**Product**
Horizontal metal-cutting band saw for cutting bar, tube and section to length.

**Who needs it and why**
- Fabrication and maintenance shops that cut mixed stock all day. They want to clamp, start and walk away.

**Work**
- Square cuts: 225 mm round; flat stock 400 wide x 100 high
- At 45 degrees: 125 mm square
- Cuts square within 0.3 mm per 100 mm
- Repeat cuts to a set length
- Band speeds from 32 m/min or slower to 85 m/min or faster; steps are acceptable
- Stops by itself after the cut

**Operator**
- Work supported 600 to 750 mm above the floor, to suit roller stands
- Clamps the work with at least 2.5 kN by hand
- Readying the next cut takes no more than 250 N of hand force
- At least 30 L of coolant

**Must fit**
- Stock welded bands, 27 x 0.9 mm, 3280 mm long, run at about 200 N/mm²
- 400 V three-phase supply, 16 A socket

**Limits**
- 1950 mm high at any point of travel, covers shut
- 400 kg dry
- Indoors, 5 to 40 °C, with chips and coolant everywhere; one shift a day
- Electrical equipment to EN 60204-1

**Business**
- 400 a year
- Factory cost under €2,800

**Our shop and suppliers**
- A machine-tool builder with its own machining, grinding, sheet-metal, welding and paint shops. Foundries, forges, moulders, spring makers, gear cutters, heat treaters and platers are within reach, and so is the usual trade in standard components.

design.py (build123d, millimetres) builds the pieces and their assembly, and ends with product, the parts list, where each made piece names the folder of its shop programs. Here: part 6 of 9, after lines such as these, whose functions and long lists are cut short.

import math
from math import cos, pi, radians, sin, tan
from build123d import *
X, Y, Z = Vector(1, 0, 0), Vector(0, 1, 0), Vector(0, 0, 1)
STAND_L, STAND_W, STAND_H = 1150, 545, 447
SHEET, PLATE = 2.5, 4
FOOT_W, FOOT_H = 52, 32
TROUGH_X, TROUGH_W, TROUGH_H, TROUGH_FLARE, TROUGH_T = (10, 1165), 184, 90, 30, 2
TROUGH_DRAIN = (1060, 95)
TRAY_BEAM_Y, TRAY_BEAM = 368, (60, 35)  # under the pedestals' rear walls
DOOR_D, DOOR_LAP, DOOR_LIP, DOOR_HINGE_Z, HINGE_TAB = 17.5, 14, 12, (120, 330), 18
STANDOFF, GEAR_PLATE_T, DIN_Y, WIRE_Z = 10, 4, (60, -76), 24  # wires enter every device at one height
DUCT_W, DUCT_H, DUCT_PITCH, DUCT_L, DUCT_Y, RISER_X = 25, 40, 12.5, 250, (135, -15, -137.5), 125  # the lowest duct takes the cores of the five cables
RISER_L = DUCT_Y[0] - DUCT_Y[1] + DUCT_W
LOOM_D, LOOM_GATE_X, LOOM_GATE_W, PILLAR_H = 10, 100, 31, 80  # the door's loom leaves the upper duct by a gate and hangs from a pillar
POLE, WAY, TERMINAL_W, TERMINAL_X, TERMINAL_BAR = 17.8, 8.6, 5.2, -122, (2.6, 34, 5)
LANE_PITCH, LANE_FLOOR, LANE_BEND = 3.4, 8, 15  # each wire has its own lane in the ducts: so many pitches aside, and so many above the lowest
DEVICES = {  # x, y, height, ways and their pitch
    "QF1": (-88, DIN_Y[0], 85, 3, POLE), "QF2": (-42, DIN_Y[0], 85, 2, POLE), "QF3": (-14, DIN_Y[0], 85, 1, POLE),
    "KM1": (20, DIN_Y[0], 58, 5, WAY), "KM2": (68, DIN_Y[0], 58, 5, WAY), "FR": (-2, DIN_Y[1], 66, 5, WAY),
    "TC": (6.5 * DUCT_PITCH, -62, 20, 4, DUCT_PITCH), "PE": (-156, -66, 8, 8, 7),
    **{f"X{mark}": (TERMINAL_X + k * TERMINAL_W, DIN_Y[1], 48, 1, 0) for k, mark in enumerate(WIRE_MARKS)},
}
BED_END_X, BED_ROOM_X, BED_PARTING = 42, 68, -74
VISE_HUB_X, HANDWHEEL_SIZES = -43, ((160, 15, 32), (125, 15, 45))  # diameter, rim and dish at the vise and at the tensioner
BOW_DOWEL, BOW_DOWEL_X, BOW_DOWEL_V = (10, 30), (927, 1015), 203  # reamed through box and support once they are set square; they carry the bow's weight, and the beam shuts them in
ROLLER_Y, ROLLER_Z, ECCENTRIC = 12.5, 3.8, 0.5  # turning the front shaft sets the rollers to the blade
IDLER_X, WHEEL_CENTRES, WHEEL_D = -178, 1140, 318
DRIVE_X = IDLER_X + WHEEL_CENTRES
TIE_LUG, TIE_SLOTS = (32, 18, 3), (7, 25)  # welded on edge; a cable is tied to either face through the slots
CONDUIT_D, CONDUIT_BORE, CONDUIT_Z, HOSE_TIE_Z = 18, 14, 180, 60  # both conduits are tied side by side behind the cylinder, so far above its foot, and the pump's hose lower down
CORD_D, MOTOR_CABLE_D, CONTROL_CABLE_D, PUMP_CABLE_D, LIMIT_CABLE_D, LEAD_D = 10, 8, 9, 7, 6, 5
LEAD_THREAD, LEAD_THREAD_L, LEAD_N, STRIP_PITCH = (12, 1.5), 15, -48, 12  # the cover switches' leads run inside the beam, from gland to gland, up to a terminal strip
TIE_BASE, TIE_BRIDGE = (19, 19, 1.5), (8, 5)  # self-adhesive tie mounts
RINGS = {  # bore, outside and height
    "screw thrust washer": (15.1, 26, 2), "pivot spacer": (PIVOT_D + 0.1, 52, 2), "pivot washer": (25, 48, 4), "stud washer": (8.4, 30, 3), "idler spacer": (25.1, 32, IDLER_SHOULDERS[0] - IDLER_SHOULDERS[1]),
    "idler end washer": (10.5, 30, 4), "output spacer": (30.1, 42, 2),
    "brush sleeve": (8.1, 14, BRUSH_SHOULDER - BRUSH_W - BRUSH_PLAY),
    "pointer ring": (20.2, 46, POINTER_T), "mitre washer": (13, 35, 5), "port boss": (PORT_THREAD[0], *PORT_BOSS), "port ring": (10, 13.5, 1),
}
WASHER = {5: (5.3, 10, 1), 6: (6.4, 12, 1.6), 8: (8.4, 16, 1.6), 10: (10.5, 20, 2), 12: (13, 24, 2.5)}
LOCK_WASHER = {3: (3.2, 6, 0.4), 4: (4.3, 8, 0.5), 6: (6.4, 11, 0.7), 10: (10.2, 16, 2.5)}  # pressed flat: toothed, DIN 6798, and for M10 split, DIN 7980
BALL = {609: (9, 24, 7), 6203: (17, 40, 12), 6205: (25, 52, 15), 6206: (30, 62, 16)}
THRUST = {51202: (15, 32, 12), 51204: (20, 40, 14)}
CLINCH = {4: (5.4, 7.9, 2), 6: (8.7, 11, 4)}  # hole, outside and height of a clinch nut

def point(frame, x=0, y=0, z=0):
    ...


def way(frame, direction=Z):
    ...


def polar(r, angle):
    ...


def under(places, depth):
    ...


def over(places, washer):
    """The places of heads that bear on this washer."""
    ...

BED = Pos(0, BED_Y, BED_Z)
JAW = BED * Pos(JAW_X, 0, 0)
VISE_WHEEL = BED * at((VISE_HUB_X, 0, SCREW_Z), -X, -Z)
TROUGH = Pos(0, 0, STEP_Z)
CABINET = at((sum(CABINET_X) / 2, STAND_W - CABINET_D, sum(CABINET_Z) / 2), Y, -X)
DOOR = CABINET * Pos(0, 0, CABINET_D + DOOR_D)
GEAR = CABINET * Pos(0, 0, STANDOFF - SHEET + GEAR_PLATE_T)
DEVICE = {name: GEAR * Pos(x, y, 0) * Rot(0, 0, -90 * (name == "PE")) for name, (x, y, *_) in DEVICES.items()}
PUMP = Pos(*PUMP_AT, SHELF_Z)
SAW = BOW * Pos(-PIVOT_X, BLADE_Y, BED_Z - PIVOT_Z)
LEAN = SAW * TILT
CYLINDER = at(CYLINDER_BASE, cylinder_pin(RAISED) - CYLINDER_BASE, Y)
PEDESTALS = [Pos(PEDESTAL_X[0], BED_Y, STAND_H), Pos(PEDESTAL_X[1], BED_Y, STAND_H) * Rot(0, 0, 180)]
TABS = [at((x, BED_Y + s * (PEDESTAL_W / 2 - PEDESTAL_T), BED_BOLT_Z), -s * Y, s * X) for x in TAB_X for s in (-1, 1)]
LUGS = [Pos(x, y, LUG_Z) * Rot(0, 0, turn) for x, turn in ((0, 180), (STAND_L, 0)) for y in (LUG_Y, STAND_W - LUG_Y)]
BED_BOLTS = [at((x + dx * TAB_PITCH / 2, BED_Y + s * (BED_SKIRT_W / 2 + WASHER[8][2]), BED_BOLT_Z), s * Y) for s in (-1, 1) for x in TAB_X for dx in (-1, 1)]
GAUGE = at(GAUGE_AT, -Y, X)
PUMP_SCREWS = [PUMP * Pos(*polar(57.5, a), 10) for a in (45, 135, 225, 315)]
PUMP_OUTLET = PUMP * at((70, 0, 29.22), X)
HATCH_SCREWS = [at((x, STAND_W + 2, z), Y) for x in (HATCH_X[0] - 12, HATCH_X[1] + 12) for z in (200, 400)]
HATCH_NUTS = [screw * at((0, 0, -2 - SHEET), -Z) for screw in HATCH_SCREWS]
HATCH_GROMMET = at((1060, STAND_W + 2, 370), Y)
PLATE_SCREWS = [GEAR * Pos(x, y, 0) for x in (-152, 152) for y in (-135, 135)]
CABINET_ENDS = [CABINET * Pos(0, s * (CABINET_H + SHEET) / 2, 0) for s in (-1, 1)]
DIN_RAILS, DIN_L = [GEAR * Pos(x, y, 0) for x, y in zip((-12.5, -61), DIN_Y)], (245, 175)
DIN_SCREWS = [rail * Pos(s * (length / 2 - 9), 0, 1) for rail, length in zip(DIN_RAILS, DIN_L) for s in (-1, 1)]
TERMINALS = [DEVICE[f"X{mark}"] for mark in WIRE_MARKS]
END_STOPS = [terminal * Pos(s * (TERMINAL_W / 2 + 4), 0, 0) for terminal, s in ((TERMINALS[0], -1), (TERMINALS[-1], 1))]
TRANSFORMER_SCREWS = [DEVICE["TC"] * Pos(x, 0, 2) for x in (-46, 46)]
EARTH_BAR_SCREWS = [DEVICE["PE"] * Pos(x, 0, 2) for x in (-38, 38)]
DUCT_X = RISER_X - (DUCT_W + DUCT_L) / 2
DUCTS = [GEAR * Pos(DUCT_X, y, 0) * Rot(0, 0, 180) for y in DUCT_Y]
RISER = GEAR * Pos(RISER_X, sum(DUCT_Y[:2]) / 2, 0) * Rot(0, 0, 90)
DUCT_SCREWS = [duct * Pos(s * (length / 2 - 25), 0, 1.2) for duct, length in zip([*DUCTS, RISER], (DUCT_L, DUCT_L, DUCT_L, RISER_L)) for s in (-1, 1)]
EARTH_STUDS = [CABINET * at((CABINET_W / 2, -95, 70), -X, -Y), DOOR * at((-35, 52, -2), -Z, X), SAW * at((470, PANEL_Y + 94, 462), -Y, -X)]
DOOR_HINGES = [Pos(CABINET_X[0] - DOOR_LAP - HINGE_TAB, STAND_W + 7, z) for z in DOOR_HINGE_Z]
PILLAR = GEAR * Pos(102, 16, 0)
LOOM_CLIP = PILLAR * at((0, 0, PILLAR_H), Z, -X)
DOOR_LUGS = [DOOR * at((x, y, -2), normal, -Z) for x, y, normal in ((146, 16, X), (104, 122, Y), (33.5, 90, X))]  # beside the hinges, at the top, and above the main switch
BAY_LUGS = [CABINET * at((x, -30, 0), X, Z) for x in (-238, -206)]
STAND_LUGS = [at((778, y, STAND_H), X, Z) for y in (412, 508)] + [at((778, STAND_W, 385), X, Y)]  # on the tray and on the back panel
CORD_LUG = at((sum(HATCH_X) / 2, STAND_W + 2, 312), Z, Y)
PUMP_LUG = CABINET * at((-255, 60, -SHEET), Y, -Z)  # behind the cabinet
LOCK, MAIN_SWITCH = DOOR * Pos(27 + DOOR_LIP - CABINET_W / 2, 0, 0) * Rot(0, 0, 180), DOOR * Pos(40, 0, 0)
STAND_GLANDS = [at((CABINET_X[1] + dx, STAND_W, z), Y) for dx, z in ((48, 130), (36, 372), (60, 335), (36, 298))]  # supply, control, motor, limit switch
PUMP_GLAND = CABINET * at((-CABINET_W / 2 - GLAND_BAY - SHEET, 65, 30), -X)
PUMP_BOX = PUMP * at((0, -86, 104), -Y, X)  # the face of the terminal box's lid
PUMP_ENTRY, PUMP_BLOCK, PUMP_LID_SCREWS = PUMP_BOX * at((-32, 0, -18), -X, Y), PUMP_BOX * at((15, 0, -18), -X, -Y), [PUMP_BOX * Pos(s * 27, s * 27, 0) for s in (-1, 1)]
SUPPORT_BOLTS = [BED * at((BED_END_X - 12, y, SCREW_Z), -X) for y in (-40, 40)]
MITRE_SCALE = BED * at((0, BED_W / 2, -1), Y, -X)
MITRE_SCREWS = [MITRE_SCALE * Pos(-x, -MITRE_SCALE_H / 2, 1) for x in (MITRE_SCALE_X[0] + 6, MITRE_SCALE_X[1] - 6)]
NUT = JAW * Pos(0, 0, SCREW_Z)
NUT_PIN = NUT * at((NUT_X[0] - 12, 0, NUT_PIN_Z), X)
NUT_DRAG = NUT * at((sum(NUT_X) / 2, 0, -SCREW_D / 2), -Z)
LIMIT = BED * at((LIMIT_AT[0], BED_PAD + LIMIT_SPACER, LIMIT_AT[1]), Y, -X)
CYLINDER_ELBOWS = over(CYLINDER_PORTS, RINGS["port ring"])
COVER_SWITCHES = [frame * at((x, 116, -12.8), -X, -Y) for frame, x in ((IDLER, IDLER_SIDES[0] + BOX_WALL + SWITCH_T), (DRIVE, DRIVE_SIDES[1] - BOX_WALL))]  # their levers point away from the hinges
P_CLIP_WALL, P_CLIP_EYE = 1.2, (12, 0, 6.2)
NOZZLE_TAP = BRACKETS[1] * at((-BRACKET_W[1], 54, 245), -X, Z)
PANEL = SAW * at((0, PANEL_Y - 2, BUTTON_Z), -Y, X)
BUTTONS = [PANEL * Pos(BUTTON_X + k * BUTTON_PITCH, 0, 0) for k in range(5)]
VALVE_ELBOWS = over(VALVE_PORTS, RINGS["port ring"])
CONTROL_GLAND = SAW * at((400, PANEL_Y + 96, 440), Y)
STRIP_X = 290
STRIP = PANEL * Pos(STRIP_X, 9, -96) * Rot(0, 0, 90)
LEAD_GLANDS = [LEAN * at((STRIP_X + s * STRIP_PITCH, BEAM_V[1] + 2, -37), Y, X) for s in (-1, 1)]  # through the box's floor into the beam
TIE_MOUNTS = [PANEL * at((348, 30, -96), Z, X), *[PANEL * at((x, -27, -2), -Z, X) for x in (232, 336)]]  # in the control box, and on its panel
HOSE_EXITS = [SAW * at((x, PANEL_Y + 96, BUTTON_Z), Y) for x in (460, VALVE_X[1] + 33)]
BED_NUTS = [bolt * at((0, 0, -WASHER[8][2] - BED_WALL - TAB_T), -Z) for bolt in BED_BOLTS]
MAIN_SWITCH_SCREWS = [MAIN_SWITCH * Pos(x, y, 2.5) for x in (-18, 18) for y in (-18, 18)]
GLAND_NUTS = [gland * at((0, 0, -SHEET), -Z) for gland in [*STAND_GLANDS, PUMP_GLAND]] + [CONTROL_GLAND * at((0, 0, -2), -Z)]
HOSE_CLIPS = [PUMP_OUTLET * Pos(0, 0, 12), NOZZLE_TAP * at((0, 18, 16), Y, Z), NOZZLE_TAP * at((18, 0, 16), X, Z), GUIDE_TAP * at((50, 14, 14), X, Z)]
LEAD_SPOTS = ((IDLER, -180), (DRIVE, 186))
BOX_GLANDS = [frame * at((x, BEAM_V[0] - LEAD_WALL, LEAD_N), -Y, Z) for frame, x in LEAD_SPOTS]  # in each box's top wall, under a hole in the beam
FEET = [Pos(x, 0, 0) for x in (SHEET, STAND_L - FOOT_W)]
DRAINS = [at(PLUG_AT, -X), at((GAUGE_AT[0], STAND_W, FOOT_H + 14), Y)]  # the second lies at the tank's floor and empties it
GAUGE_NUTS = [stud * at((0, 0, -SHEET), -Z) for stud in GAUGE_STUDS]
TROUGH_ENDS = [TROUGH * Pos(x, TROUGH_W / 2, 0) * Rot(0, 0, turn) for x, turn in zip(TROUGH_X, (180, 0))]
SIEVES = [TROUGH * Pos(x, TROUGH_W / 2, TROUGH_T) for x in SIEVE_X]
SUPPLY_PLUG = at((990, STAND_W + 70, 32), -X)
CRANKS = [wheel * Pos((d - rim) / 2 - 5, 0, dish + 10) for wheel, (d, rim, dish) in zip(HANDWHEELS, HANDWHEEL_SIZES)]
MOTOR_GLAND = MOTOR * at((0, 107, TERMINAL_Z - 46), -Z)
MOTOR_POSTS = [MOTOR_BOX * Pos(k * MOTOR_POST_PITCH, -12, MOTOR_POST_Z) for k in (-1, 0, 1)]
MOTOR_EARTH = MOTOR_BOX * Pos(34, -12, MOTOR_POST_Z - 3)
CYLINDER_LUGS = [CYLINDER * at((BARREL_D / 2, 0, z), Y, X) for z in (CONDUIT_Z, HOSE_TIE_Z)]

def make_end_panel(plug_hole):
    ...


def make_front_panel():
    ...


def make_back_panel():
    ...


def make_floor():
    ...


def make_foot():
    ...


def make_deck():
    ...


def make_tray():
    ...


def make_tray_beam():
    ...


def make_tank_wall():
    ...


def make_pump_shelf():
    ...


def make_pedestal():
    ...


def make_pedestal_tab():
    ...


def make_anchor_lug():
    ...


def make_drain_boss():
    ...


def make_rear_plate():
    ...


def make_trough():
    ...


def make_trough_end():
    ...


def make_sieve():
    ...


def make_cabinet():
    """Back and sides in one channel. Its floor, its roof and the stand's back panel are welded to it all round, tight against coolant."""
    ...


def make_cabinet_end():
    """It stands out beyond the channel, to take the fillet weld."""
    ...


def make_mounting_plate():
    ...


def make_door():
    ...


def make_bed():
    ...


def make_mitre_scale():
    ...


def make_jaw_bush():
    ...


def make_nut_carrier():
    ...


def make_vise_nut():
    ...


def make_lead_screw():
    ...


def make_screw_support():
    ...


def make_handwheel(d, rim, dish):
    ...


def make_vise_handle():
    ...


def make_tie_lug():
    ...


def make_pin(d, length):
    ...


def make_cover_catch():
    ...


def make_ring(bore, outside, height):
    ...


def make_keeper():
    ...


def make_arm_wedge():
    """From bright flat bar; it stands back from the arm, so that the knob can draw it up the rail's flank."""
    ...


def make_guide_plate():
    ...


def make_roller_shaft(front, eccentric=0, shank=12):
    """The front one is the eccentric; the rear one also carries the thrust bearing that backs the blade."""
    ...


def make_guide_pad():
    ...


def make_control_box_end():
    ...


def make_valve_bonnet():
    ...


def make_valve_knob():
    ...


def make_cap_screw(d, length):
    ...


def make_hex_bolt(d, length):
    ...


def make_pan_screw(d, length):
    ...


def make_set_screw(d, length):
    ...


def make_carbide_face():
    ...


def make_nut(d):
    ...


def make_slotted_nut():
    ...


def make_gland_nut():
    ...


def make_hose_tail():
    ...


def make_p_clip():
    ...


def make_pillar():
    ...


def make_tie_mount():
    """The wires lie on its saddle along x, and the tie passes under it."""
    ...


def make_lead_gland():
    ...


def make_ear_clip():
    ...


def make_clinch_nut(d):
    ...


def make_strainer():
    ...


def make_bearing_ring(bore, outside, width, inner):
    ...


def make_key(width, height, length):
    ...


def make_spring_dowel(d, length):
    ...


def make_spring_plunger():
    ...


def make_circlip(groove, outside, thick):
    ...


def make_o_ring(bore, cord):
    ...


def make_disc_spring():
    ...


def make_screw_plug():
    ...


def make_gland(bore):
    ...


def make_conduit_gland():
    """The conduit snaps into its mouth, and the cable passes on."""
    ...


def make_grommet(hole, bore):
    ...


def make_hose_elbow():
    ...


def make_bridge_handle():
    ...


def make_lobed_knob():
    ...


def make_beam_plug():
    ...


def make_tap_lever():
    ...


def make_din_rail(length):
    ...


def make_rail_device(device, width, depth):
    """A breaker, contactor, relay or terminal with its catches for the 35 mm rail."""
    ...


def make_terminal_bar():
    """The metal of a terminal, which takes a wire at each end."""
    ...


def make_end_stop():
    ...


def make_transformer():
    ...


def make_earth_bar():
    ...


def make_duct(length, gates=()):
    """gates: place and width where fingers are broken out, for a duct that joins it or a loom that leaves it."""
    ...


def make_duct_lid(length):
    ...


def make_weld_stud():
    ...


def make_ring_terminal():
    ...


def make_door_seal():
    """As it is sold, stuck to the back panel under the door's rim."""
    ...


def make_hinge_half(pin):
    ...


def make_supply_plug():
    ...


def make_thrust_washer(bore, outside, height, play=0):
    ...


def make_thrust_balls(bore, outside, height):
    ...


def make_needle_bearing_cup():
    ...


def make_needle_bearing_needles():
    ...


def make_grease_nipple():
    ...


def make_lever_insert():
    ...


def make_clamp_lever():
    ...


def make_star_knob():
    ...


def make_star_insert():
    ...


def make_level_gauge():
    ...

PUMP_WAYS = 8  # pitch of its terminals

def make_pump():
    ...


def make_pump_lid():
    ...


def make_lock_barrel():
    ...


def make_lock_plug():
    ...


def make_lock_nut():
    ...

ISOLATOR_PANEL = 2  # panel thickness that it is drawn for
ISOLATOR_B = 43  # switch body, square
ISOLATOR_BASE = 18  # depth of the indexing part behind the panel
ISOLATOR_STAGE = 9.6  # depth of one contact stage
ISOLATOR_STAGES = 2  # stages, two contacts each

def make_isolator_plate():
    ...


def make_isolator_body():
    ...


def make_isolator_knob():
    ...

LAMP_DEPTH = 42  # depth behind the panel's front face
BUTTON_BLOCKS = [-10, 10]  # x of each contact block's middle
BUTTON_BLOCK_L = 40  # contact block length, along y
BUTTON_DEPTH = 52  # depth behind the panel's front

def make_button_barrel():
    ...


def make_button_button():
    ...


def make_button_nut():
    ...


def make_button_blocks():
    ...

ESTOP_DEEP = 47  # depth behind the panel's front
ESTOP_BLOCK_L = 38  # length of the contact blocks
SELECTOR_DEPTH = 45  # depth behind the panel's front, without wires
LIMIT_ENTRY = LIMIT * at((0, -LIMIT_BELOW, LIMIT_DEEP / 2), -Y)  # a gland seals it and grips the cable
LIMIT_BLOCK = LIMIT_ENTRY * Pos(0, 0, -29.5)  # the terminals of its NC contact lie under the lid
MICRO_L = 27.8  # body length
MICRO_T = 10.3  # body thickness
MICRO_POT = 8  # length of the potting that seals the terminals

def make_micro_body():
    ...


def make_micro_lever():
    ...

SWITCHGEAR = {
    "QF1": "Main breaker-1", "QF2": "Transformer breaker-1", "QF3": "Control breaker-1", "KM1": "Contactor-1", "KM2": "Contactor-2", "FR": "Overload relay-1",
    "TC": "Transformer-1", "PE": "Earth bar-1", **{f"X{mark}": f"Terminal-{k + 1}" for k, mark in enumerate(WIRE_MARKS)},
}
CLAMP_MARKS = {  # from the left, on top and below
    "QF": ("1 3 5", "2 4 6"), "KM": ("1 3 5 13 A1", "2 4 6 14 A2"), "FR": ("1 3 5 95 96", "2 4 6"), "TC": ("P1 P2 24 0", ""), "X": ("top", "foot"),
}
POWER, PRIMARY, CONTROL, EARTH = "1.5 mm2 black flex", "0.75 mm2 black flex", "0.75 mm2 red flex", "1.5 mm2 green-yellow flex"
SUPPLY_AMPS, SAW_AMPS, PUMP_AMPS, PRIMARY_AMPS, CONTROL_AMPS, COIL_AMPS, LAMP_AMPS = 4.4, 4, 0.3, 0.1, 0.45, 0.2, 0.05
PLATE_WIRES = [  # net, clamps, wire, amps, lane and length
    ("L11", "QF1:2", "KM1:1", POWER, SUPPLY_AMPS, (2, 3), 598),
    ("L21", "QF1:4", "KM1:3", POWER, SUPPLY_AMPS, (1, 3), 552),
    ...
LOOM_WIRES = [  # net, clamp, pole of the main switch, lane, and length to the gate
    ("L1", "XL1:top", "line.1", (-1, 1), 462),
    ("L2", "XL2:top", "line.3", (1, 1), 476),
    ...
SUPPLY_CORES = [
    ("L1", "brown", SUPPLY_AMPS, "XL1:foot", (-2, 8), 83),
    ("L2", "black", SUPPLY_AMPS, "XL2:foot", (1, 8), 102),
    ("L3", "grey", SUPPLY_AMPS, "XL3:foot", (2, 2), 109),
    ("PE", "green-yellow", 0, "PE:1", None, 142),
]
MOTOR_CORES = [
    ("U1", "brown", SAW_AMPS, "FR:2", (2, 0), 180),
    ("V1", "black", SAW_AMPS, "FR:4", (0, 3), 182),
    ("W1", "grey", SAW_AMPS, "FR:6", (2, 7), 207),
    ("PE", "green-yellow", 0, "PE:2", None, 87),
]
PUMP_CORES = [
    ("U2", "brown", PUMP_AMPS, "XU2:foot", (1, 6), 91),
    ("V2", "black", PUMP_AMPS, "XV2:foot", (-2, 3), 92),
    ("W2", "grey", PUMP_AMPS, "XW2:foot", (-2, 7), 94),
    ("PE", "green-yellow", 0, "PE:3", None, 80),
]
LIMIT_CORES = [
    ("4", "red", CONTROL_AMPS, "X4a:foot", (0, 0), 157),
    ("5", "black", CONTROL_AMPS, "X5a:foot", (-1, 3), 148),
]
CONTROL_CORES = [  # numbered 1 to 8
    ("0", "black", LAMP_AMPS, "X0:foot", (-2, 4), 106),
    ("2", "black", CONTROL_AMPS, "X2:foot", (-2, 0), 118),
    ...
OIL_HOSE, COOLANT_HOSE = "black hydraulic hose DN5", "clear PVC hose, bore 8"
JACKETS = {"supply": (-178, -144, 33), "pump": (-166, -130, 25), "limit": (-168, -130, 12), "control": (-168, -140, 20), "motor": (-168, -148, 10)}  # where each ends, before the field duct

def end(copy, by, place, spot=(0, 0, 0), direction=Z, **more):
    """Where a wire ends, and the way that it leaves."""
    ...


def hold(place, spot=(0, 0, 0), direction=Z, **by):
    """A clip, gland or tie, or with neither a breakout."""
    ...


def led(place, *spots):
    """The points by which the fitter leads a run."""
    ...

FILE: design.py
def clamp(name):
    """x and y of the mouth of a clamp such as "KM1:13", and the side that it opens to."""
    device, mark = name.split(":")
    x, y, height, ways, pitch = DEVICES[device]
    top, foot = [marks.split() for marks in CLAMP_MARKS["X" if device[0] == "X" else device[:2]]]
    s, k = (1, top.index(mark)) if mark in top else (-1, foot.index(mark))
    return x + (k - (ways - 1) / 2) * pitch, y + s * height / 2, s


def ferrule(name):
    device, mark = name.split(":")
    if device == "PE":  # its ways count from below, and take their wires from the side of the gland bay
        return end(SWITCHGEAR[device], "ferrule", DEVICE[device], ((4.5 - int(mark)) * DEVICES[device][4], -DEVICES[device][2] / 2, WIRE_Z), -Y)
    x, y, s = clamp(name)
    return end(SWITCHGEAR[device], "ferrule", GEAR, (x, y, WIRE_Z), s * Y)


def lane_of(lane, duct_y):
    """y and z of a lane; it keeps its side round the riser."""
    return duct_y + math.copysign(LANE_PITCH, duct_y) * lane[0], LANE_FLOOR + LANE_PITCH * lane[1]


def into_duct(name, lane):
    """From a clamp square through the nearest slot of the duct that it faces, into a lane."""
    x, y, s = clamp(name)
    duct_y = min((v for v in DUCT_Y if s * (v - y) > 0), key=lambda v: abs(v - y))
    slot, (v, z) = round(x / DUCT_PITCH) * DUCT_PITCH, lane_of(lane, duct_y)
    return [(slot, v - s * max(LANE_BEND, s * (v - duct_y) + DUCT_W / 2), z), (slot, v, z)]


def along_ducts(start, finish, lane):
    """Joins two ways into the ducts, by the riser if they lie in different ones."""
    (xa, ya, z), (xb, yb, _) = start[-1], finish[-1]
    if ya != yb:
        return [*start, *[(RISER_X + LANE_PITCH * lane[0], y, z) for y in (ya, yb)], *finish[::-1]]
    return [*start, *finish[::-1]] if abs(xa - xb) > DUCT_PITCH else [*start[:-1], *finish[-2::-1]]


def to_earth(name):
    """Beside the earth bar, each wire further out than the one before, and round into its way."""
    x, y, z = point(GEAR.inverse(), *ferrule(name)["at"])
    out = x - 18 - 3.2 * int(name[-1])
    spare = [(-162, -140, 62), (-162, -112, 72), (out, y - 18, 56)] if name == "PE:1" else []  # the cord's earth core is its longest, and lets go last
    return [*spare, (out, y - 16, z), (out + 3, y, z)]


def to_foot(name, lane):
    """From the end of a jacket along the lowest duct and up to a clamp, or straight up to the earth bar."""
    if name.startswith("PE"):
        return to_earth(name)
    return [(DUCT_X - DUCT_L / 2 - 4, *lane_of(lane, DUCT_Y[2])), *into_duct(name, lane)[::-1]]

def dressed(start, length, spots, finish):
    """A wire that is bent by hand; a long one names the duct that holds most of it."""
    run = {"via": [start, length, *led(GEAR, *spots), finish], "dressed": True}
    for k, y in enumerate(DUCT_Y):
        if any(abs(a[0] - b[0]) > 0.75 * DUCT_L and abs(a[1] - y) < DUCT_W / 2 for a, b in zip(spots, spots[1:])):
            run["in"] = f"Duct-{k + 1}"
    return run


def stripped(place, spot, direction, **more):
    """The end of a jacket, from which the cores go on."""
    return hold(place, spot, direction, by="strip", **more)


def gripped(copy, gland):
    return hold(gland, (0, 0, 8.5), by=copy)


def tied(copy, mount, d):
    return hold(mount, (0, 0, TIE_BRIDGE[1] + d / 2), X, tie=copy)


def on_lug(copy, lug, side, d, height=sum(TIE_SLOTS) / 2, splay=0):
    """A cable is tied to one face of a lug, and may cross it at an angle."""
    spot = polar((d + TIE_LUG[2] + splay / 4) / 2, side * (90 - splay))
    return hold(lug, (height, *spot), (0, *polar(1, 180 - side * splay)), tie=copy)


def in_conduit(*run):
    return {"via": list(run), "cover": f"conduit {CONDUIT_BORE}"}


def field_cable(name, key, after, kind, d, cores, far, ends, holds, runs, wires=()):
    """A cable from its far end to the cabinet, where its cores run from the jacket through the field duct to their clamps."""
    size = kind.split()[0].split("x")[1]
    fan = [dressed("jacket", length, to_foot(to, lane), to) for _, _, _, to, lane, length in cores]
    return {
        "name": name, "after": after, "holds": holds, "runs": runs + fan,
        "ends": {"jacket": stripped(GEAR, JACKETS[key], X), **{core[3]: ferrule(core[3]) for core in cores}, **ends},
        "cables": [{"kind": kind, "d": d, "from": far, "to": "jacket", "cores": [[net, str(k), str(k), colour, amps] for k, (net, colour, amps, *_) in enumerate(cores, 1)]}],
        "wires": [*[[net, f"jacket.{k}", f"{to}.1", f"{size} mm2 {colour}", amps] for k, (net, colour, amps, to, *_) in enumerate(cores, 1)], *wires],
    }


def plate_wiring():
    """Laid on the bench, wire by wire, before the mounting plate goes in."""
    return {
        "name": "Mounting plate", "after": "Rail end stop-1",
        "ends": {name: ferrule(name) for wire in PLATE_WIRES for name in wire[1:3]},
        "runs": [dressed(a, length, along_ducts(into_duct(a, lane), into_duct(b, lane), lane), b) for _, a, b, _, _, lane, length in PLATE_WIRES],
        "wires": [[net, f"{a}.1", f"{b}.1", size, amps] for net, a, b, size, amps, *_ in PLATE_WIRES],
    }


def earth_lug(k):
    """Each stud carries one lug, on bare metal, under a toothed washer."""
    return end(f"Earth stud-{k + 1}", "ring M6", EARTH_STUDS[k], (20, 0, 3.4), X, drawn=f"Earth lug-{k + 1}")


def earth_links():
    lane, track, mouth = (-2, 5), (0, 5), DUCT_X - DUCT_L / 2
    through = [(x, *lane_of(track, DUCT_Y[2])) for x in (mouth - 4, mouth + DUCT_L + 4)]
    return {
        "name": "Earth links", "after": "Earth lug-1",
        "ends": {**{name: ferrule(name) for name in ("X0a:foot", "PE:5", "PE:6")}, "stand": earth_lug(0)},
        "runs": [dressed("X0a:foot", 249, [*to_foot("X0a:foot", lane)[::-1], (-160, -122, 36), (-185, -105, 34), *to_earth("PE:5")], "PE:5"),
                 dressed("PE:6", 493, [*to_earth("PE:6")[::-1], (-190, -103, 40), (-160, -126, 40), *through, (150, -146, 45), (175, -142, 58)], "stand")],
        "wires": [["0>PE", "X0a:foot.1", "PE:5.1", EARTH, 0], ["PE", "PE:6.1", "stand.1", EARTH, 0]],
    }


def switch_side(s, marks):
    """The three poles of the main switch, on the side of the hinges (1) or of the lock (-1)."""
    depth = [-ISOLATOR_PANEL - ISOLATOR_BASE - (stage + 0.5) * ISOLATOR_STAGE for stage in range(ISOLATOR_STAGES)]
    poles = [point(MAIN_SWITCH, s * ISOLATOR_B / 2, row * ISOLATOR_B / 4, depth[stage]) for row, stage in ((1, 0), (-1, 0), (1, 1))]
    return end("Main switch body-1", "ferrule", MAIN_SWITCH, (s * ISOLATOR_B / 2, 0, sum(depth) / 2), s * X, pins=dict(zip(marks, poles)))


def door_loom():
    """Seven wires in spiral wrap hang in a loop between pillar and door, which spreads as the door opens."""
    to_gate = lambda lane: [(LOOM_GATE_X, *lane_of(lane, DUCT_Y[0]))]
    lane, wrapped = (-2, 1), lambda *run: {"via": list(run), "cover": "spiral"}
    return {
        "name": "Door loom", "after": "P-clip screw-2",
        "ends": {**{wire[1]: ferrule(wire[1]) for wire in LOOM_WIRES}, "PE:8": ferrule("PE:8"), "line": switch_side(1, "135"), "load": switch_side(-1, "246"), "door": earth_lug(1)},
        "holds": {
            "gate": hold(GEAR, (LOOM_GATE_X, DUCT_Y[0] - DUCT_W / 2 - 10, WIRE_Z), -Y), "fork": hold(MAIN_SWITCH, (0, 68, -16), -Y),
            "pillar": hold(LOOM_CLIP, P_CLIP_EYE, Y, by="P-clip-2"),
            **{name: on_lug(f"Tie lug-{k + 1}", DOOR_LUGS[k], 1, LOOM_D, 14) for k, name in enumerate(("hinge side", "top", "above switch"))},
        },
        "runs": [
            *[dressed(name, length, along_ducts(into_duct(name, track), to_gate(track), track), "gate") for _, name, _, track, length in LOOM_WIRES],
            dressed("PE:8", 499, along_ducts([(-177, -41, WIRE_Z), (-175, *lane_of(lane, DUCT_Y[1]))], to_gate(lane), lane), "gate"),
            wrapped("gate", 130, *led(GEAR, (101, 82, 45), (98, 55, 78)), "pillar"),
            wrapped("pillar", 305, *led(GEAR, (82, -50, 85), (115, -112, 108), (154, -50, 126)), "hinge side"),
            wrapped("hinge side", 145, *led(DOOR, (150, 90, -16)), "top", 90, *led(DOOR, (58, 122, -16)), "above switch"),
            wrapped("above switch", 22, "fork"),
            *[["fork", 120, *led(MAIN_SWITCH, (s * 25, 48, -22), (s * 55, 25, -29)), side] for s, side in ((1, "line"), (-1, "load"))],
            ["fork", 64, *led(DOOR, (25, 54, -14)), "door"],
        ],
        "wires": [*[[net, f"{name}.1", pole, POWER, SUPPLY_AMPS] for net, name, pole, *_ in LOOM_WIRES], ["PE", "PE:8.1", "door.1", EARTH, 0]],
    }


def supply_cord():
    """Bought with its plug, 2.5 m long; the plug's neutral pin stays unused. While the saw is moved it hangs in a hank on the rear plate."""
    ties = {name: on_lug("Tie lug-9", CORD_LUG, side, CORD_D, height) for name, side, height in (("hank 1", 1, 9), ("hank 2", -1, 15), ("hank 3", 1, 22))}
    turn = lambda out: led(CORD_LUG, *[(out, y, z) for y, z in ((-85, -70), (-85, -190), (0, -250), (85, -190), (85, -70))])
    return field_cable(
        "Supply cord", "supply", "Supply plug-1", "4x1.5 rubber cord H07RN-F", CORD_D, SUPPLY_CORES, "plug",
        {"plug": end("Supply plug-1", "lead", SUPPLY_PLUG, direction=-Z)}, {"gland": gripped("Supply gland-1", STAND_GLANDS[0]), **ties},
        [["jacket", 150, *led(GEAR, (-224, -116, 65)), "gland", 415, *led(Location(), (745, 630, 150), (810, 605, 250), (890, 565, 312)), "hank 1", 680, *turn(12), "hank 2",
          680, *turn(24), "hank 3", 465, *led(Location(), (1070, 585, 270), (1110, 605, 150), (1075, 615, 50)), "plug"]])


def pump_cable():
    """Its spare length is tied in a loop in the dry bay, clear of the tank wall's edge; untied, it lets the pump come out through the hatch."""
    ties = {name: on_lug("Tie lug-10", PUMP_LUG, side, PUMP_CABLE_D, 21) for name, side in (("loop in", -1), ("loop out", 1))}
    return field_cable(
        "Pump cable", "pump", "Earth nut-1", "4x0.75 oil-resistant PUR cable", PUMP_CABLE_D, PUMP_CORES, "pump",
        {"pump": end("Coolant pump-1", "ferrule", PUMP_BLOCK, row=way(PUMP_BLOCK, X), pitch=PUMP_WAYS, after="Cable gland-4")},
        {"entry": gripped("Cable gland-4", PUMP_ENTRY), **ties, "gland": gripped("Cable gland-2", PUMP_GLAND), "tie": on_lug("Tie lug-5", BAY_LUGS[1], 1, PUMP_CABLE_D)},
        [["pump", 51, "entry", 136, "loop in", 350, *led(Location(), (690, 381, 265), (640, 381, 235), (605, 381, 270), (650, 381, 305)), "loop out",
          195, *led(Location(), (820, 390, 302), (820, 425, 300)), "gland",
          155, *led(GEAR, (-224, 62, 14), (-203, 35, 7)), "tie", 130, *led(GEAR, (-205, -100, 14)), "jacket"]])


def limit_cable():
    """Tied above the tray's floor, it passes under the balance spring, over the rim, and up into its gland."""
    return field_cable(
        "Limit switch cable", "limit", "Cable gland-3", "2x0.75 oil-resistant PUR cable", LIMIT_CABLE_D, LIMIT_CORES, "switch",
        {"switch": end("Limit switch-1", "ferrule", LIMIT_BLOCK, row=way(LIMIT, X), pitch=10)},
        {"entry": gripped("Cable gland-3", LIMIT_ENTRY), **{name: on_lug(f"Tie lug-{k + 6}", STAND_LUGS[k], 1, LIMIT_CABLE_D, 14) for k, name in enumerate(("tray front", "tray back", "stand"))},
         "gland": gripped("Cable gland-1", STAND_GLANDS[3]), "tie": on_lug("Tie lug-5", BAY_LUGS[1], -1, LIMIT_CABLE_D)},
        [["switch", 33, "entry", 180, *led(Location(), (852, 404, 505), (820, 388, 475), (792, 390, 463)), "tray front", 96, "tray back",
          170, *led(Location(), (783, 550, 482), (783, 574, 460), (783, 560, 420)), "stand",
          260, *led(Location(), (772, 570, 290), (740, 610, 268), (710, 603, 292)), "gland",
          195, *led(GEAR, (-215, 58, 80), (-212, 30, 25)), "tie", 135, *led(GEAR, (-211, -105, 7)), "jacket"]])


def motor_cable():
    posts = [end("Motor housing-1", "ring M4", post, direction=Y, row=way(post)) for post in MOTOR_POSTS] + [end("Motor housing-1", "ring M4", MOTOR_EARTH, direction=Y, row=way(MOTOR_EARTH))]
    nets = [core[0] for core in MOTOR_CORES]
    return field_cable(
        "Motor cable", "motor", "Panel screw-1", "4x1.5 flexible oil-resistant cable", MOTOR_CABLE_D, MOTOR_CORES, "box",
        {"box": stripped(MOTOR_GLAND, (0, 0, -12.5), -Z, body="motor swing"), **dict(zip(nets, posts))},
        {"entry": gripped("Motor gland-1", MOTOR_GLAND), "cylinder": on_lug("Conduit lug-1", CYLINDER_LUGS[0], -1, CONDUIT_D),
         "gland": gripped("Stand gland-2", STAND_GLANDS[2]), "tie": on_lug("Tie lug-4", BAY_LUGS[0], -1, MOTOR_CABLE_D)},
        [*[["box", length, net] for net, length in zip(nets, (41, 37, 41, 54))], ["box", 21, "entry"],
         in_conduit("entry", 410, *led(Location(), (1070, 590, 972), (985, 555, 900)), "cylinder"),
         in_conduit("cylinder", 555, *led(Location(), (850, 565, 630), (785, 635, 480), (745, 640, 375)), "gland"),
         ["gland", 220, *led(GEAR, (-241, 94, 78), (-243, 60, 44), (-244, 15, 14)), "tie", 180, *led(GEAR, (-240, -110, 6), (-205, -146, 10)), "jacket"]],
        [[net, f"box.{k}", f"{net}.1", f"1.5 mm2 {colour}", amps] for k, (net, colour, amps, *_) in enumerate(MOTOR_CORES, 1)])


def strip_way(k, s):
    """A way of the terminal strip, from the left, on top (1) or below (-1)."""
    return end("Terminal strip-1", "ferrule", STRIP, (10 * s, (1.5 - k) * STRIP_PITCH, 7), s * X)


def control_cable():
    """In the control box its cores go on as a loom, with a loop that lets the panel be held off while it is wired."""
    ends = {"box": stripped(CONTROL_GLAND, (0, 0, -10.5), -Z, body="bow"), "earth": earth_lug(2), **{f"strip {k + 1}": strip_way(k, 1) for k in range(4)},
            **{f"lamp {k}": end("Lamp body-1", "ferrule", BUTTONS[0], (x, 0, 9 - LAMP_DEPTH), -Z) for k, x in ((1, -6), (2, 6))}}
    for name, copy, k, x, y, z in (("start", "Button contacts-1", 1, BUTTON_BLOCKS[1], BUTTON_BLOCK_L / 2 - 1, BUTTON_DEPTH), ("stop", "Button contacts-2", 2, BUTTON_BLOCKS[0], BUTTON_BLOCK_L / 2 - 1, BUTTON_DEPTH),
                                   ("emergency", "Emergency stop contacts-1", 3, 0, ESTOP_BLOCK_L / 2, ESTOP_DEEP), ("selector", "Selector contacts-1", 4, 0, 20, SELECTOR_DEPTH)):
        ends |= {f"{name} {side}": end(copy, "ferrule", BUTTONS[k], (x, s * y, 8 - z), s * Y) for side, s in (("top", 1), ("foot", -1))}
    holds = {
        "entry": gripped("Control gland-1", CONTROL_GLAND), "cylinder": on_lug("Conduit lug-1", CYLINDER_LUGS[0], 1, CONDUIT_D, splay=20),
        "gland": gripped("Stand gland-1", STAND_GLANDS[1]), "tie": on_lug("Tie lug-4", BAY_LUGS[0], 1, CONTROL_CABLE_D),
        **{name: tied(f"Tie mount-{k + 1}", TIE_MOUNTS[k], d) for k, (name, d) in enumerate((("back", 8), ("panel left", 8), ("panel right", 5)))},
        "by strip": hold(PANEL, (328, 30, -87), -X), "by lamp": hold(PANEL, (250, -27, -11), X),
        "by buttons": hold(PANEL, (282, -29, -12), X), "by selector": hold(PANEL, (352, -27, -9.5), X),
    }
    behind = lambda start, length, finish, *spots: [start, length, *led(PANEL, *spots), finish]
    runs = [
        ["box", 19, "entry"],
        in_conduit("entry", 705, *led(Location(), (748, 520, 1325), (745, 535, 1230), (775, 515, 1060), (845, 515, 890)), "cylinder"),
        in_conduit("cylinder", 535, *led(Location(), (855, 560, 650), (765, 625, 520), (715, 640, 415)), "gland"),
        ["gland", 255, *led(GEAR, (-218, 130, 75), (-226, 95, 42), (-232, 30, 20)), "tie", 160, *led(GEAR, (-229, -105, 14), (-198, -137, 20)), "jacket"],
        behind("box", 80, "earth", (412, 18, -68), (430, 29, -85)), behind("box", 85, "back", (385, 20, -66), (368, 29, -80)),
        behind("back", 20, "by strip"), behind("by strip", 26, "strip 4", (314, 37, -86)), behind("by strip", 75, "strip 1", (300, 42, -80), (280, 40, -87)),
        behind("strip 2", 47, "strip 3", (281, 33, -89), (290, 41, -90), (299, 33, -89)),
        {"via": behind("by strip", 250, "panel left", (290, 28, -70), (225, 15, -78), (193, -15, -65), (196, -30, -28)), "cover": "spiral"},
        behind("panel left", 18, "by lamp"), behind("by lamp", 33, "by buttons"),
        behind("by buttons", 60, "panel right"), behind("panel right", 16, "by selector"),
        behind("by lamp", 135, "lamp 1", (258, -36, -38), (228, -25, -64), (203, -5, -62)), behind("by lamp", 115, "lamp 2", (260, -34, -33), (238, -25, -56), (215, -5, -58)),
        behind("by buttons", 65, "start foot", (290, -38, -30), (276, -38, -43)), behind("by buttons", 52, "stop foot", (298, -39, -28)),
        behind("by buttons", 100, "start top", (287, -10, -26), (285, 25, -30), (276, 36, -40)),
        behind("by selector", 45, "emergency foot", (363, -38, -24)), behind("by selector", 125, "emergency top", (384, -15, -20), (384, 25, -27), (370, 37, -37)),
        behind("by selector", 90, "selector foot", (395, -33, -16), (411, -39, -29)),
        behind("start top", 51, "stop top", (273, 35, -46), (296, 35, -46)), behind("stop top", 135, "selector top", (310, 38, -46), (360, 41, -48), (402, 38, -40)),
    ]
    to = ("lamp 1.1", "lamp 2.1", "strip 4.1", "emergency top.1", "emergency foot.1", "start top.1", "stop foot.1", "selector foot.1", "earth.1")
    links = (("2", "lamp 2.1", "strip 1.1"), ("3", "strip 2.1", "strip 3.1"), ("6", "emergency foot.1", "start foot.1"), ("7", "start top.1", "stop top.1"), ("7", "stop top.1", "selector top.1"))
    wires = [[net, f"box.{k}", pin, f"0.75 mm2 {colour}", amps] for k, ((net, colour, amps, *_), pin) in enumerate(zip(CONTROL_CORES, to), 1)]
    return field_cable("Control cable", "control", "Beam plug-2", "9x0.75 flexible oil-resistant control cable", CONTROL_CABLE_D, CONTROL_CORES, "box", ends, holds, runs,
                       wires + [[*link, CONTROL, CONTROL_AMPS] for link in links])


def cover_lead(k):
    """The switch's own lead is held clear of the wheel by a gland, and drawn through the beam to the terminal strip before the beam is plugged."""
    (frame, x), s, nets = LEAD_SPOTS[k], (1, -1)[k], ("23", "34")[k]
    entry, gland = (IDLER_X, DRIVE_X)[k] + x, STRIP_X - s * STRIP_PITCH
    inside = [(entry, 195, LEAD_N), (entry + 22 * s, 217, LEAD_N), (entry + 120 * s, 199, -62), (gland - 120 * s, 199, -62), (gland - 22 * s, 208, -39)]
    return {
        "name": f"{('Idler', 'Drive')[k]} cover lead", "after": "Lead gland-3",
        "ends": {"switch": end(f"Cover switch-{k + 1}", "lead", COVER_SWITCHES[k], (MICRO_L / 2 + MICRO_POT, 0, MICRO_T / 2), X),
                 "strip": {**strip_way(2 * k + 0.5, -1), "row": way(PANEL, X), "pitch": STRIP_PITCH}},
        "holds": {name: hold(place, (0, 0, 5.5), by=f"Lead gland-{k + n}") for name, place, n in (("wheel box", BOX_GLANDS[k], 3), ("control box", LEAD_GLANDS[k], 1))},
        "runs": [["switch", 145, *led(frame, (x - 5 * s, 72, -33), (x, 110, -50)), "wheel box"],
                 ["wheel box", (715, 935)[k], *led(LEAN, *inside), "control box"], ["control box", 95, "strip"]],
        "cables": [{"kind": "2x0.5 oil-resistant cable", "d": LEAD_D, "from": "switch", "to": "strip",
                    "cores": [[net, str(pin), str(pin), colour, CONTROL_AMPS] for pin, (net, colour) in enumerate(zip(nets, ("red", "black")), 1)]}],
    }


def hose(name, after, kind, d, start, finish, run, holds=()):
    """A hose between two fittings."""
    return {"name": name, "after": after, "ends": {"start": start, "finish": finish}, "holds": dict(holds), "runs": [["start", *run, "finish"]],
            "cables": [{"kind": kind, "d": d, "from": "start", "to": "finish"}]}


def oil_hoses():
    """From the needle valve to above the piston, and from the hold valve to under it. They are pushed through their grommets before the panel goes on."""
    valve, cylinder = [[end(f"{name} elbow-{k + 1}", "fitting", elbow, (34, 0, 13), X) for k, elbow in enumerate(elbows)] for name, elbows in (("Valve", VALVE_ELBOWS), ("Cylinder", CYLINDER_ELBOWS))]
    return [
        hose("Upper oil hose", "Beam plug-2", OIL_HOSE, 11, valve[0], cylinder[1], [620, point(HOSE_EXITS[0]), *led(SAW, (470, 350, 365), (545, 345, 280), (670, 344, 250))]),
        hose("Lower oil hose", "Beam plug-2", OIL_HOSE, 11, valve[1], cylinder[0], [610, point(HOSE_EXITS[1]), *led(SAW, (580, 362, 405), (535, 364, 315), (620, 360, 244), (706, 360, 200)), "elbow", 176],
             {"elbow": hold(CYLINDER_ELBOWS[1], (25, 0, 26), X, tie="Cylinder elbow-2")}),
    ]


def pump_hose():
    """From the pump through the rear plate, and up the cylinder to the tee on the right guide."""
    last = {"after": "Hose clip-3"}
    return hose("Pump hose", "Hose clip-1", COOLANT_HOSE, 10, end("Pump hose tail-1", "fitting", PUMP_OUTLET, (0, 0, 28)), end("Nozzle tap-1", "fitting", NOZZLE_TAP, (0, 28, 16), Y, **last),
                [660, *led(Location(), (1070, 460, 270)), point(HATCH_GROMMET), *led(Location(), (990, 605, 440), (860, 560, 540)), "cylinder",
                 206, *led(CYLINDER, (27, 27, 170)), "elbow", 335, *led(SAW, (742, 150, 208))],
                {"cylinder": on_lug("Conduit lug-2", CYLINDER_LUGS[1], 1, 10) | last, "elbow": hold(CYLINDER, (0, 42, 254), (-0.7, 0, 1), tie="Cylinder elbow-2", **last)})


if __name__ == "__main__":
    foot = make_foot()
    pedestal = make_pedestal()
    pedestal_tab = make_pedestal_tab()
    anchor_lug = make_anchor_lug()
    screw_plug = make_screw_plug()
    sealing_ring = make_ring(16.2, 20, 1.5)
    nut_m10 = make_nut(10)
    cap_screw_m6x16 = make_cap_screw(6, 16)
    cap_screw_m6x10 = make_cap_screw(6, 10)
    trough_end = make_trough_end()
    sieve = make_sieve()
    clinch_nuts = {d: make_clinch_nut(d) for d in CLINCH}
    drain_boss = make_drain_boss()
    cabinet_end = make_cabinet_end()
    standoff = make_ring(6, CLINCH[6][0], STANDOFF)
    end_stop = make_end_stop()
    duct_lid = make_duct_lid(DUCT_L)
    weld_stud = make_weld_stud()
    duct = make_duct(DUCT_L, [(DUCT_X - LOOM_GATE_X, LOOM_GATE_W)])
    tie_lug = make_tie_lug()
    p_clip = make_p_clip()
    tie_mount = make_tie_mount()
    lead_gland = make_lead_gland()
    ring_terminal = make_ring_terminal()
    thin_cord_grip = make_gland(7)
    ear_clip = make_ear_clip()
    pan_screw_m4x6 = make_pan_screw(4, 6)
    contactor = make_rail_device("KM1", 45, 78.5)
    terminal = make_rail_device("X0", TERMINAL_W, 47.5)
    terminal_bar = make_terminal_bar()
    gland = make_conduit_gland()
    gland_nut = make_gland_nut()
    door_hinge_pin = make_hinge_half(True)
    door_hinge_socket = make_hinge_half(False)
    pan_screw_m4x12 = make_pan_screw(4, 12)
    hex_bolt_m8x30 = make_hex_bolt(8, 30)
    washer_m8 = make_ring(*WASHER[8])
    nut_m8 = make_nut(8)
    handwheel_key = make_key(5, 5, 16)
    set_screw_m6x8 = make_set_screw(6, 8)
    jaw_bush = make_jaw_bush()
    cap_screw_m12x35 = make_cap_screw(12, 35)
    washer_m10 = make_ring(*WASHER[10])
    clamp_stud = make_lever_insert()
    clamp_lever = make_clamp_lever()
    cap_screw_m8x30 = make_cap_screw(8, 30)
    set_screw_m8x10 = make_set_screw(8, 10)
    stop_knob = make_star_knob()
    stop_knob_stud = make_star_insert()
    pivot_bearing_cup = make_needle_bearing_cup()
    pivot_bearing_needles = make_needle_bearing_needles()
    grease_nipple = make_grease_nipple()
    washer_m24 = make_ring(*RINGS["pivot washer"])
    pivot_nut = make_slotted_nut()
    cap_screw_m8x25 = make_cap_screw(8, 25)
    hex_bolt_m10x50 = make_hex_bolt(10, 50)
    cap_screw_m4x50 = make_cap_screw(4, 50)
    nut_m12 = make_nut(12)
    cap_screw_m6x12 = make_cap_screw(6, 12)
    cap_screw_m6x35 = make_cap_screw(6, 35)
    o_ring = make_o_ring(46, 2.5)
    hose_elbow = make_hose_elbow()
    hex_bolt_m8x20 = make_hex_bolt(8, 20)
    port_boss, port_ring = make_ring(*RINGS["port boss"]), make_ring(*RINGS["port ring"])
    stud_m8x22 = make_pin(8, 32)
    beam_plug = make_beam_plug()
    washer_m6 = make_ring(*WASHER[6])
    washer_m5 = make_ring(*WASHER[5])
    lock_washers = {d: make_ring(*size) for d, size in LOCK_WASHER.items()}
    cap_screw_m8x35 = make_cap_screw(8, 35)
    cover_handle = make_bridge_handle()
    cover_catch = make_cover_catch()
    pan_screw_m4x8 = make_pan_screw(4, 8)
    cover_switch = make_micro_body()
    cover_switch_lever = make_micro_lever()
    pan_screw_m3x16 = make_pan_screw(3, 16)
    nut_m6 = make_nut(6)
    cap_screw_m10x20 = make_cap_screw(10, 20)
    keeper = make_keeper()
    cap_screw_m10x25 = make_cap_screw(10, 25)
    cap_screw_m10x30 = make_cap_screw(10, 30)
    bow_dowel = make_pin(BOW_DOWEL[0] + 0.01, BOW_DOWEL[1])  # m6
    disc_spring = make_disc_spring()
    idler_bearing_inner = make_bearing_ring(*BALL[6205], True)
    idler_bearing_outer = make_bearing_ring(*BALL[6205], False)
    cap_screw_m12x30 = make_cap_screw(12, 30)
    cap_screw_m6x20 = make_cap_screw(6, 20)
    swing_circlip = make_circlip(15.2, 21, 1)
    hex_bolt_m6x10 = make_hex_bolt(6, 10)
    set_screw_m8x20 = make_set_screw(8, 20)
    pan_screw_m3x6 = make_pan_screw(3, 6)
    arm_wedge = make_arm_wedge()
    bracket_pin = make_spring_dowel(6, 20)
    carbide_face = make_carbide_face()
    hose_grommet = make_grommet(18, 13)
    arm_knob = make_lobed_knob()
    guide_plate = make_guide_plate()
    cap_screw_m5x16 = make_cap_screw(5, 16)
    front_roller_shaft = make_roller_shaft(True, ECCENTRIC)

    rear_roller_shaft = make_roller_shaft(False)
    set_screw_m5x16 = make_set_screw(5, 16)
    nut_m5 = make_nut(5)
    guide_bearing_inner = make_bearing_ring(*BALL[609], True)
    guide_bearing_outer = make_bearing_ring(*BALL[609], False)
    roller_circlip = make_circlip(8.6, 13, 1)
    back_bearing_ring = make_thrust_washer(*THRUST[51202], 2)
    back_bearing_balls = make_thrust_balls(*THRUST[51202])
    back_bearing_washer = make_thrust_washer(*THRUST[51202])
    guide_pad = make_guide_pad()
    tap_lever = make_tap_lever()
    control_box_end = make_control_box_end()
    button_barrel = make_button_barrel()
    button_nut = make_button_nut()
    button_contacts = make_button_blocks()
    button_button = make_button_button()
    valve_bonnet = make_valve_bonnet()
    valve_knob = make_valve_knob()
    set_screw_m4x10 = make_set_screw(4, 10)
    assembly = Compound(children=[
        # Stand
        Location() * make_end_panel(True),  # Left end panel-1
        Pos(STAND_L - SHEET, 0, 0) * make_end_panel(False),  # Right end panel-1
        Location() * make_front_panel(),  # Front panel-1
        Pos(0, STAND_W - SHEET, 0) * make_back_panel(),  # Back panel-1
        Pos(0, 0, FOOT_H) * make_floor(),  # Tank floor-1
        *[place * foot for place in FEET],  # Foot
        TROUGH * make_deck(),  # Deck-1
        Pos(0, 0, STAND_H) * make_tray(),  # Chip tray-1
        Pos(0, TRAY_BEAM_Y, STAND_H - SHEET) * make_tray_beam(),  # Tray beam-1
        Pos(0, 0, FOOT_H + SHEET) * make_tank_wall(),  # Tank wall-1
        PUMP * make_pump_shelf(),  # Pump shelf-1
        *[place * pedestal for place in PEDESTALS],  # Pedestal
        *[place * pedestal_tab for place in TABS],  # Pedestal tab
        *[place * anchor_lug for place in LUGS],  # Anchor lug
        *[place * drain_boss for place in DRAINS],  # Drain boss
        *[place * sealing_ring for place in under(DRAINS, -14)],  # Drain ring
        *[place * screw_plug for place in under(DRAINS, -15.5)],  # Drain plug
        GAUGE * make_level_gauge(),  # Level gauge-1
        *[place * nut_m10 for place in GAUGE_NUTS],  # Gauge nut
        PUMP * make_pump(),  # Coolant pump-1
        PUMP_BOX * make_pump_lid(),  # Pump lid-1
        PUMP_OUTLET * make_hose_tail(),  # Pump hose tail-1
        *[place * ear_clip for place in HOSE_CLIPS],  # Hose clip
        *[place * cap_screw_m6x16 for place in PUMP_SCREWS],  # Pump screw
        Pos(0, STAND_W, 0) * make_rear_plate(),  # Rear plate-1
        *[place * cap_screw_m6x10 for place in HATCH_SCREWS],  # Rear plate screw
        *[place * clinch_nuts[6] for place in HATCH_NUTS],  # Rear plate nut
        TROUGH * make_trough(),  # Trough-1
        *[place * trough_end for place in TROUGH_ENDS],  # Trough end
        *[place * sieve for place in SIEVES],  # Sieve
        TROUGH * Pos(*TROUGH_DRAIN, TROUGH_T) * make_strainer(),  # Strainer-1
        # Electrics in the stand
        CABINET * make_cabinet(),  # Cabinet-1
        *[place * cabinet_end for place in CABINET_ENDS],  # Cabinet end
        *[place * standoff for place in under(PLATE_SCREWS, STANDOFF + GEAR_PLATE_T)],  # Standoff
        GEAR * make_mounting_plate(),  # Mounting plate-1
        *[place * cap_screw_m6x10 for place in PLATE_SCREWS],  # Mounting plate screw
        DIN_RAILS[0] * make_din_rail(DIN_L[0]),  # DIN rail-1
        DIN_RAILS[1] * make_din_rail(DIN_L[1]),  # Short DIN rail-1
        *[place * pan_screw_m4x6 for place in DIN_SCREWS],  # DIN rail screw
        DEVICE["QF1"] * make_rail_device("QF1", 3 * POLE, 73.5),  # Main breaker-1
        DEVICE["QF2"] * make_rail_device("QF2", 2 * POLE, 73.5),  # Transformer breaker-1
        DEVICE["QF3"] * make_rail_device("QF3", POLE, 73.5),  # Control breaker-1
        *[DEVICE[name] * contactor for name in ("KM1", "KM2")],  # Contactor
        DEVICE["FR"] * make_rail_device("FR", 45, 80),  # Overload relay-1
        *[place * terminal for place in TERMINALS],  # Terminal
        *[place * terminal_bar for place in TERMINALS],  # Terminal bar
        *[place * end_stop for place in END_STOPS],  # Rail end stop
        DEVICE["TC"] * make_transformer(),  # Transformer-1
        *[place * pan_screw_m4x6 for place in TRANSFORMER_SCREWS],  # Transformer screw
        DEVICE["PE"] * make_earth_bar(),  # Earth bar-1
        *[place * lock_washers[4] for place in EARTH_BAR_SCREWS],  # Earth bar lock washer
        *[place * pan_screw_m4x8 for place in over(EARTH_BAR_SCREWS, LOCK_WASHER[4])],  # Earth bar screw
        *[place * duct for place in DUCTS],  # Duct
        *[place * duct_lid for place in DUCTS],  # Duct lid
        RISER * make_duct(RISER_L, [(y - sum(DUCT_Y[:2]) / 2, DUCT_W) for y in DUCT_Y[:2]]),  # Riser duct-1
        RISER * make_duct_lid(RISER_L),  # Riser lid-1
        *[place * pan_screw_m4x6 for place in DUCT_SCREWS],  # Duct screw
        *[place * weld_stud for place in EARTH_STUDS],  # Earth stud
        *[place * ring_terminal for place in under(EARTH_STUDS, -1)],  # Earth lug
        *[place * lock_washers[6] for place in under(EARTH_STUDS, -1.8)],  # Earth lock washer
        *[place * nut_m6 for place in over(under(EARTH_STUDS, -1.8), LOCK_WASHER[6])],  # Earth nut
        STAND_GLANDS[0] * make_gland(CORD_D),  # Supply gland-1
        *[place * gland for place in STAND_GLANDS[1:3]],  # Stand gland
        *[place * thin_cord_grip for place in (STAND_GLANDS[3], PUMP_GLAND, LIMIT_ENTRY, PUMP_ENTRY)],  # Cable gland
        *[place * gland_nut for place in GLAND_NUTS],  # Gland nut
        SUPPLY_PLUG * make_supply_plug(),  # Supply plug-1
        DOOR * make_door(),  # Door-1
        DOOR * Pos(0, 0, -DOOR_D) * make_door_seal(),  # Door seal-1
        PILLAR * make_pillar(),  # Loom pillar-1
        *[place * tie_lug for place in [*DOOR_LUGS, *BAY_LUGS, *STAND_LUGS, CORD_LUG, PUMP_LUG]],  # Tie lug
        *[place * door_hinge_pin for place in DOOR_HINGES],  # Door hinge pin
        *[place * door_hinge_socket for place in DOOR_HINGES],  # Door hinge socket
        LOCK * make_lock_barrel(),  # Lock barrel-1
        LOCK * make_lock_nut(),  # Lock nut-1
        LOCK * make_lock_plug(),  # Lock cam-1
        MAIN_SWITCH * make_isolator_plate(),  # Main switch plate-1
        MAIN_SWITCH * make_isolator_body(),  # Main switch body-1
        *[place * pan_screw_m4x12 for place in MAIN_SWITCH_SCREWS],  # Main switch screw
        MAIN_SWITCH * make_isolator_knob(),  # Main switch knob-1
        # Bed and vise
        BED * make_bed(),  # Bed-1
        *[place * hex_bolt_m8x30 for place in BED_BOLTS],  # Bed bolt
        *[place * washer_m8 for place in under(BED_BOLTS, 1.6)],  # Bed washer
        *[place * nut_m8 for place in BED_NUTS],  # Bed nut
        MITRE_SCALE * make_mitre_scale(),  # Mitre scale-1
        *[place * pan_screw_m3x6 for place in MITRE_SCREWS],  # Mitre scale screw
        JAW * make_nut_carrier(),  # Nut carrier-1
        NUT * make_vise_nut(),  # Vise nut-1
        NUT_PIN * make_spring_dowel(5, 60),  # Vise nut pin-1
        NUT_DRAG * make_spring_plunger(),  # Vise nut plunger-1
        VISE_WHEEL * make_lead_screw(),  # Lead screw-1
        VISE_WHEEL * Pos(0, 0, VISE_HUB_X - BED_END_X - 2) * make_ring(*RINGS["screw thrust washer"]),  # Screw thrust washer-1
        VISE_WHEEL * make_screw_support(),  # Screw support-1
        *[place * washer_m8 for place in SUPPORT_BOLTS],  # Screw support washer
        *[place * hex_bolt_m8x30 for place in over(SUPPORT_BOLTS, WASHER[8])],  # Screw support bolt
        VISE_WHEEL * make_handwheel(*HANDWHEEL_SIZES[0]),  # Vise handwheel-1
        CRANKS[0] * make_vise_handle(),  # Vise handle-1
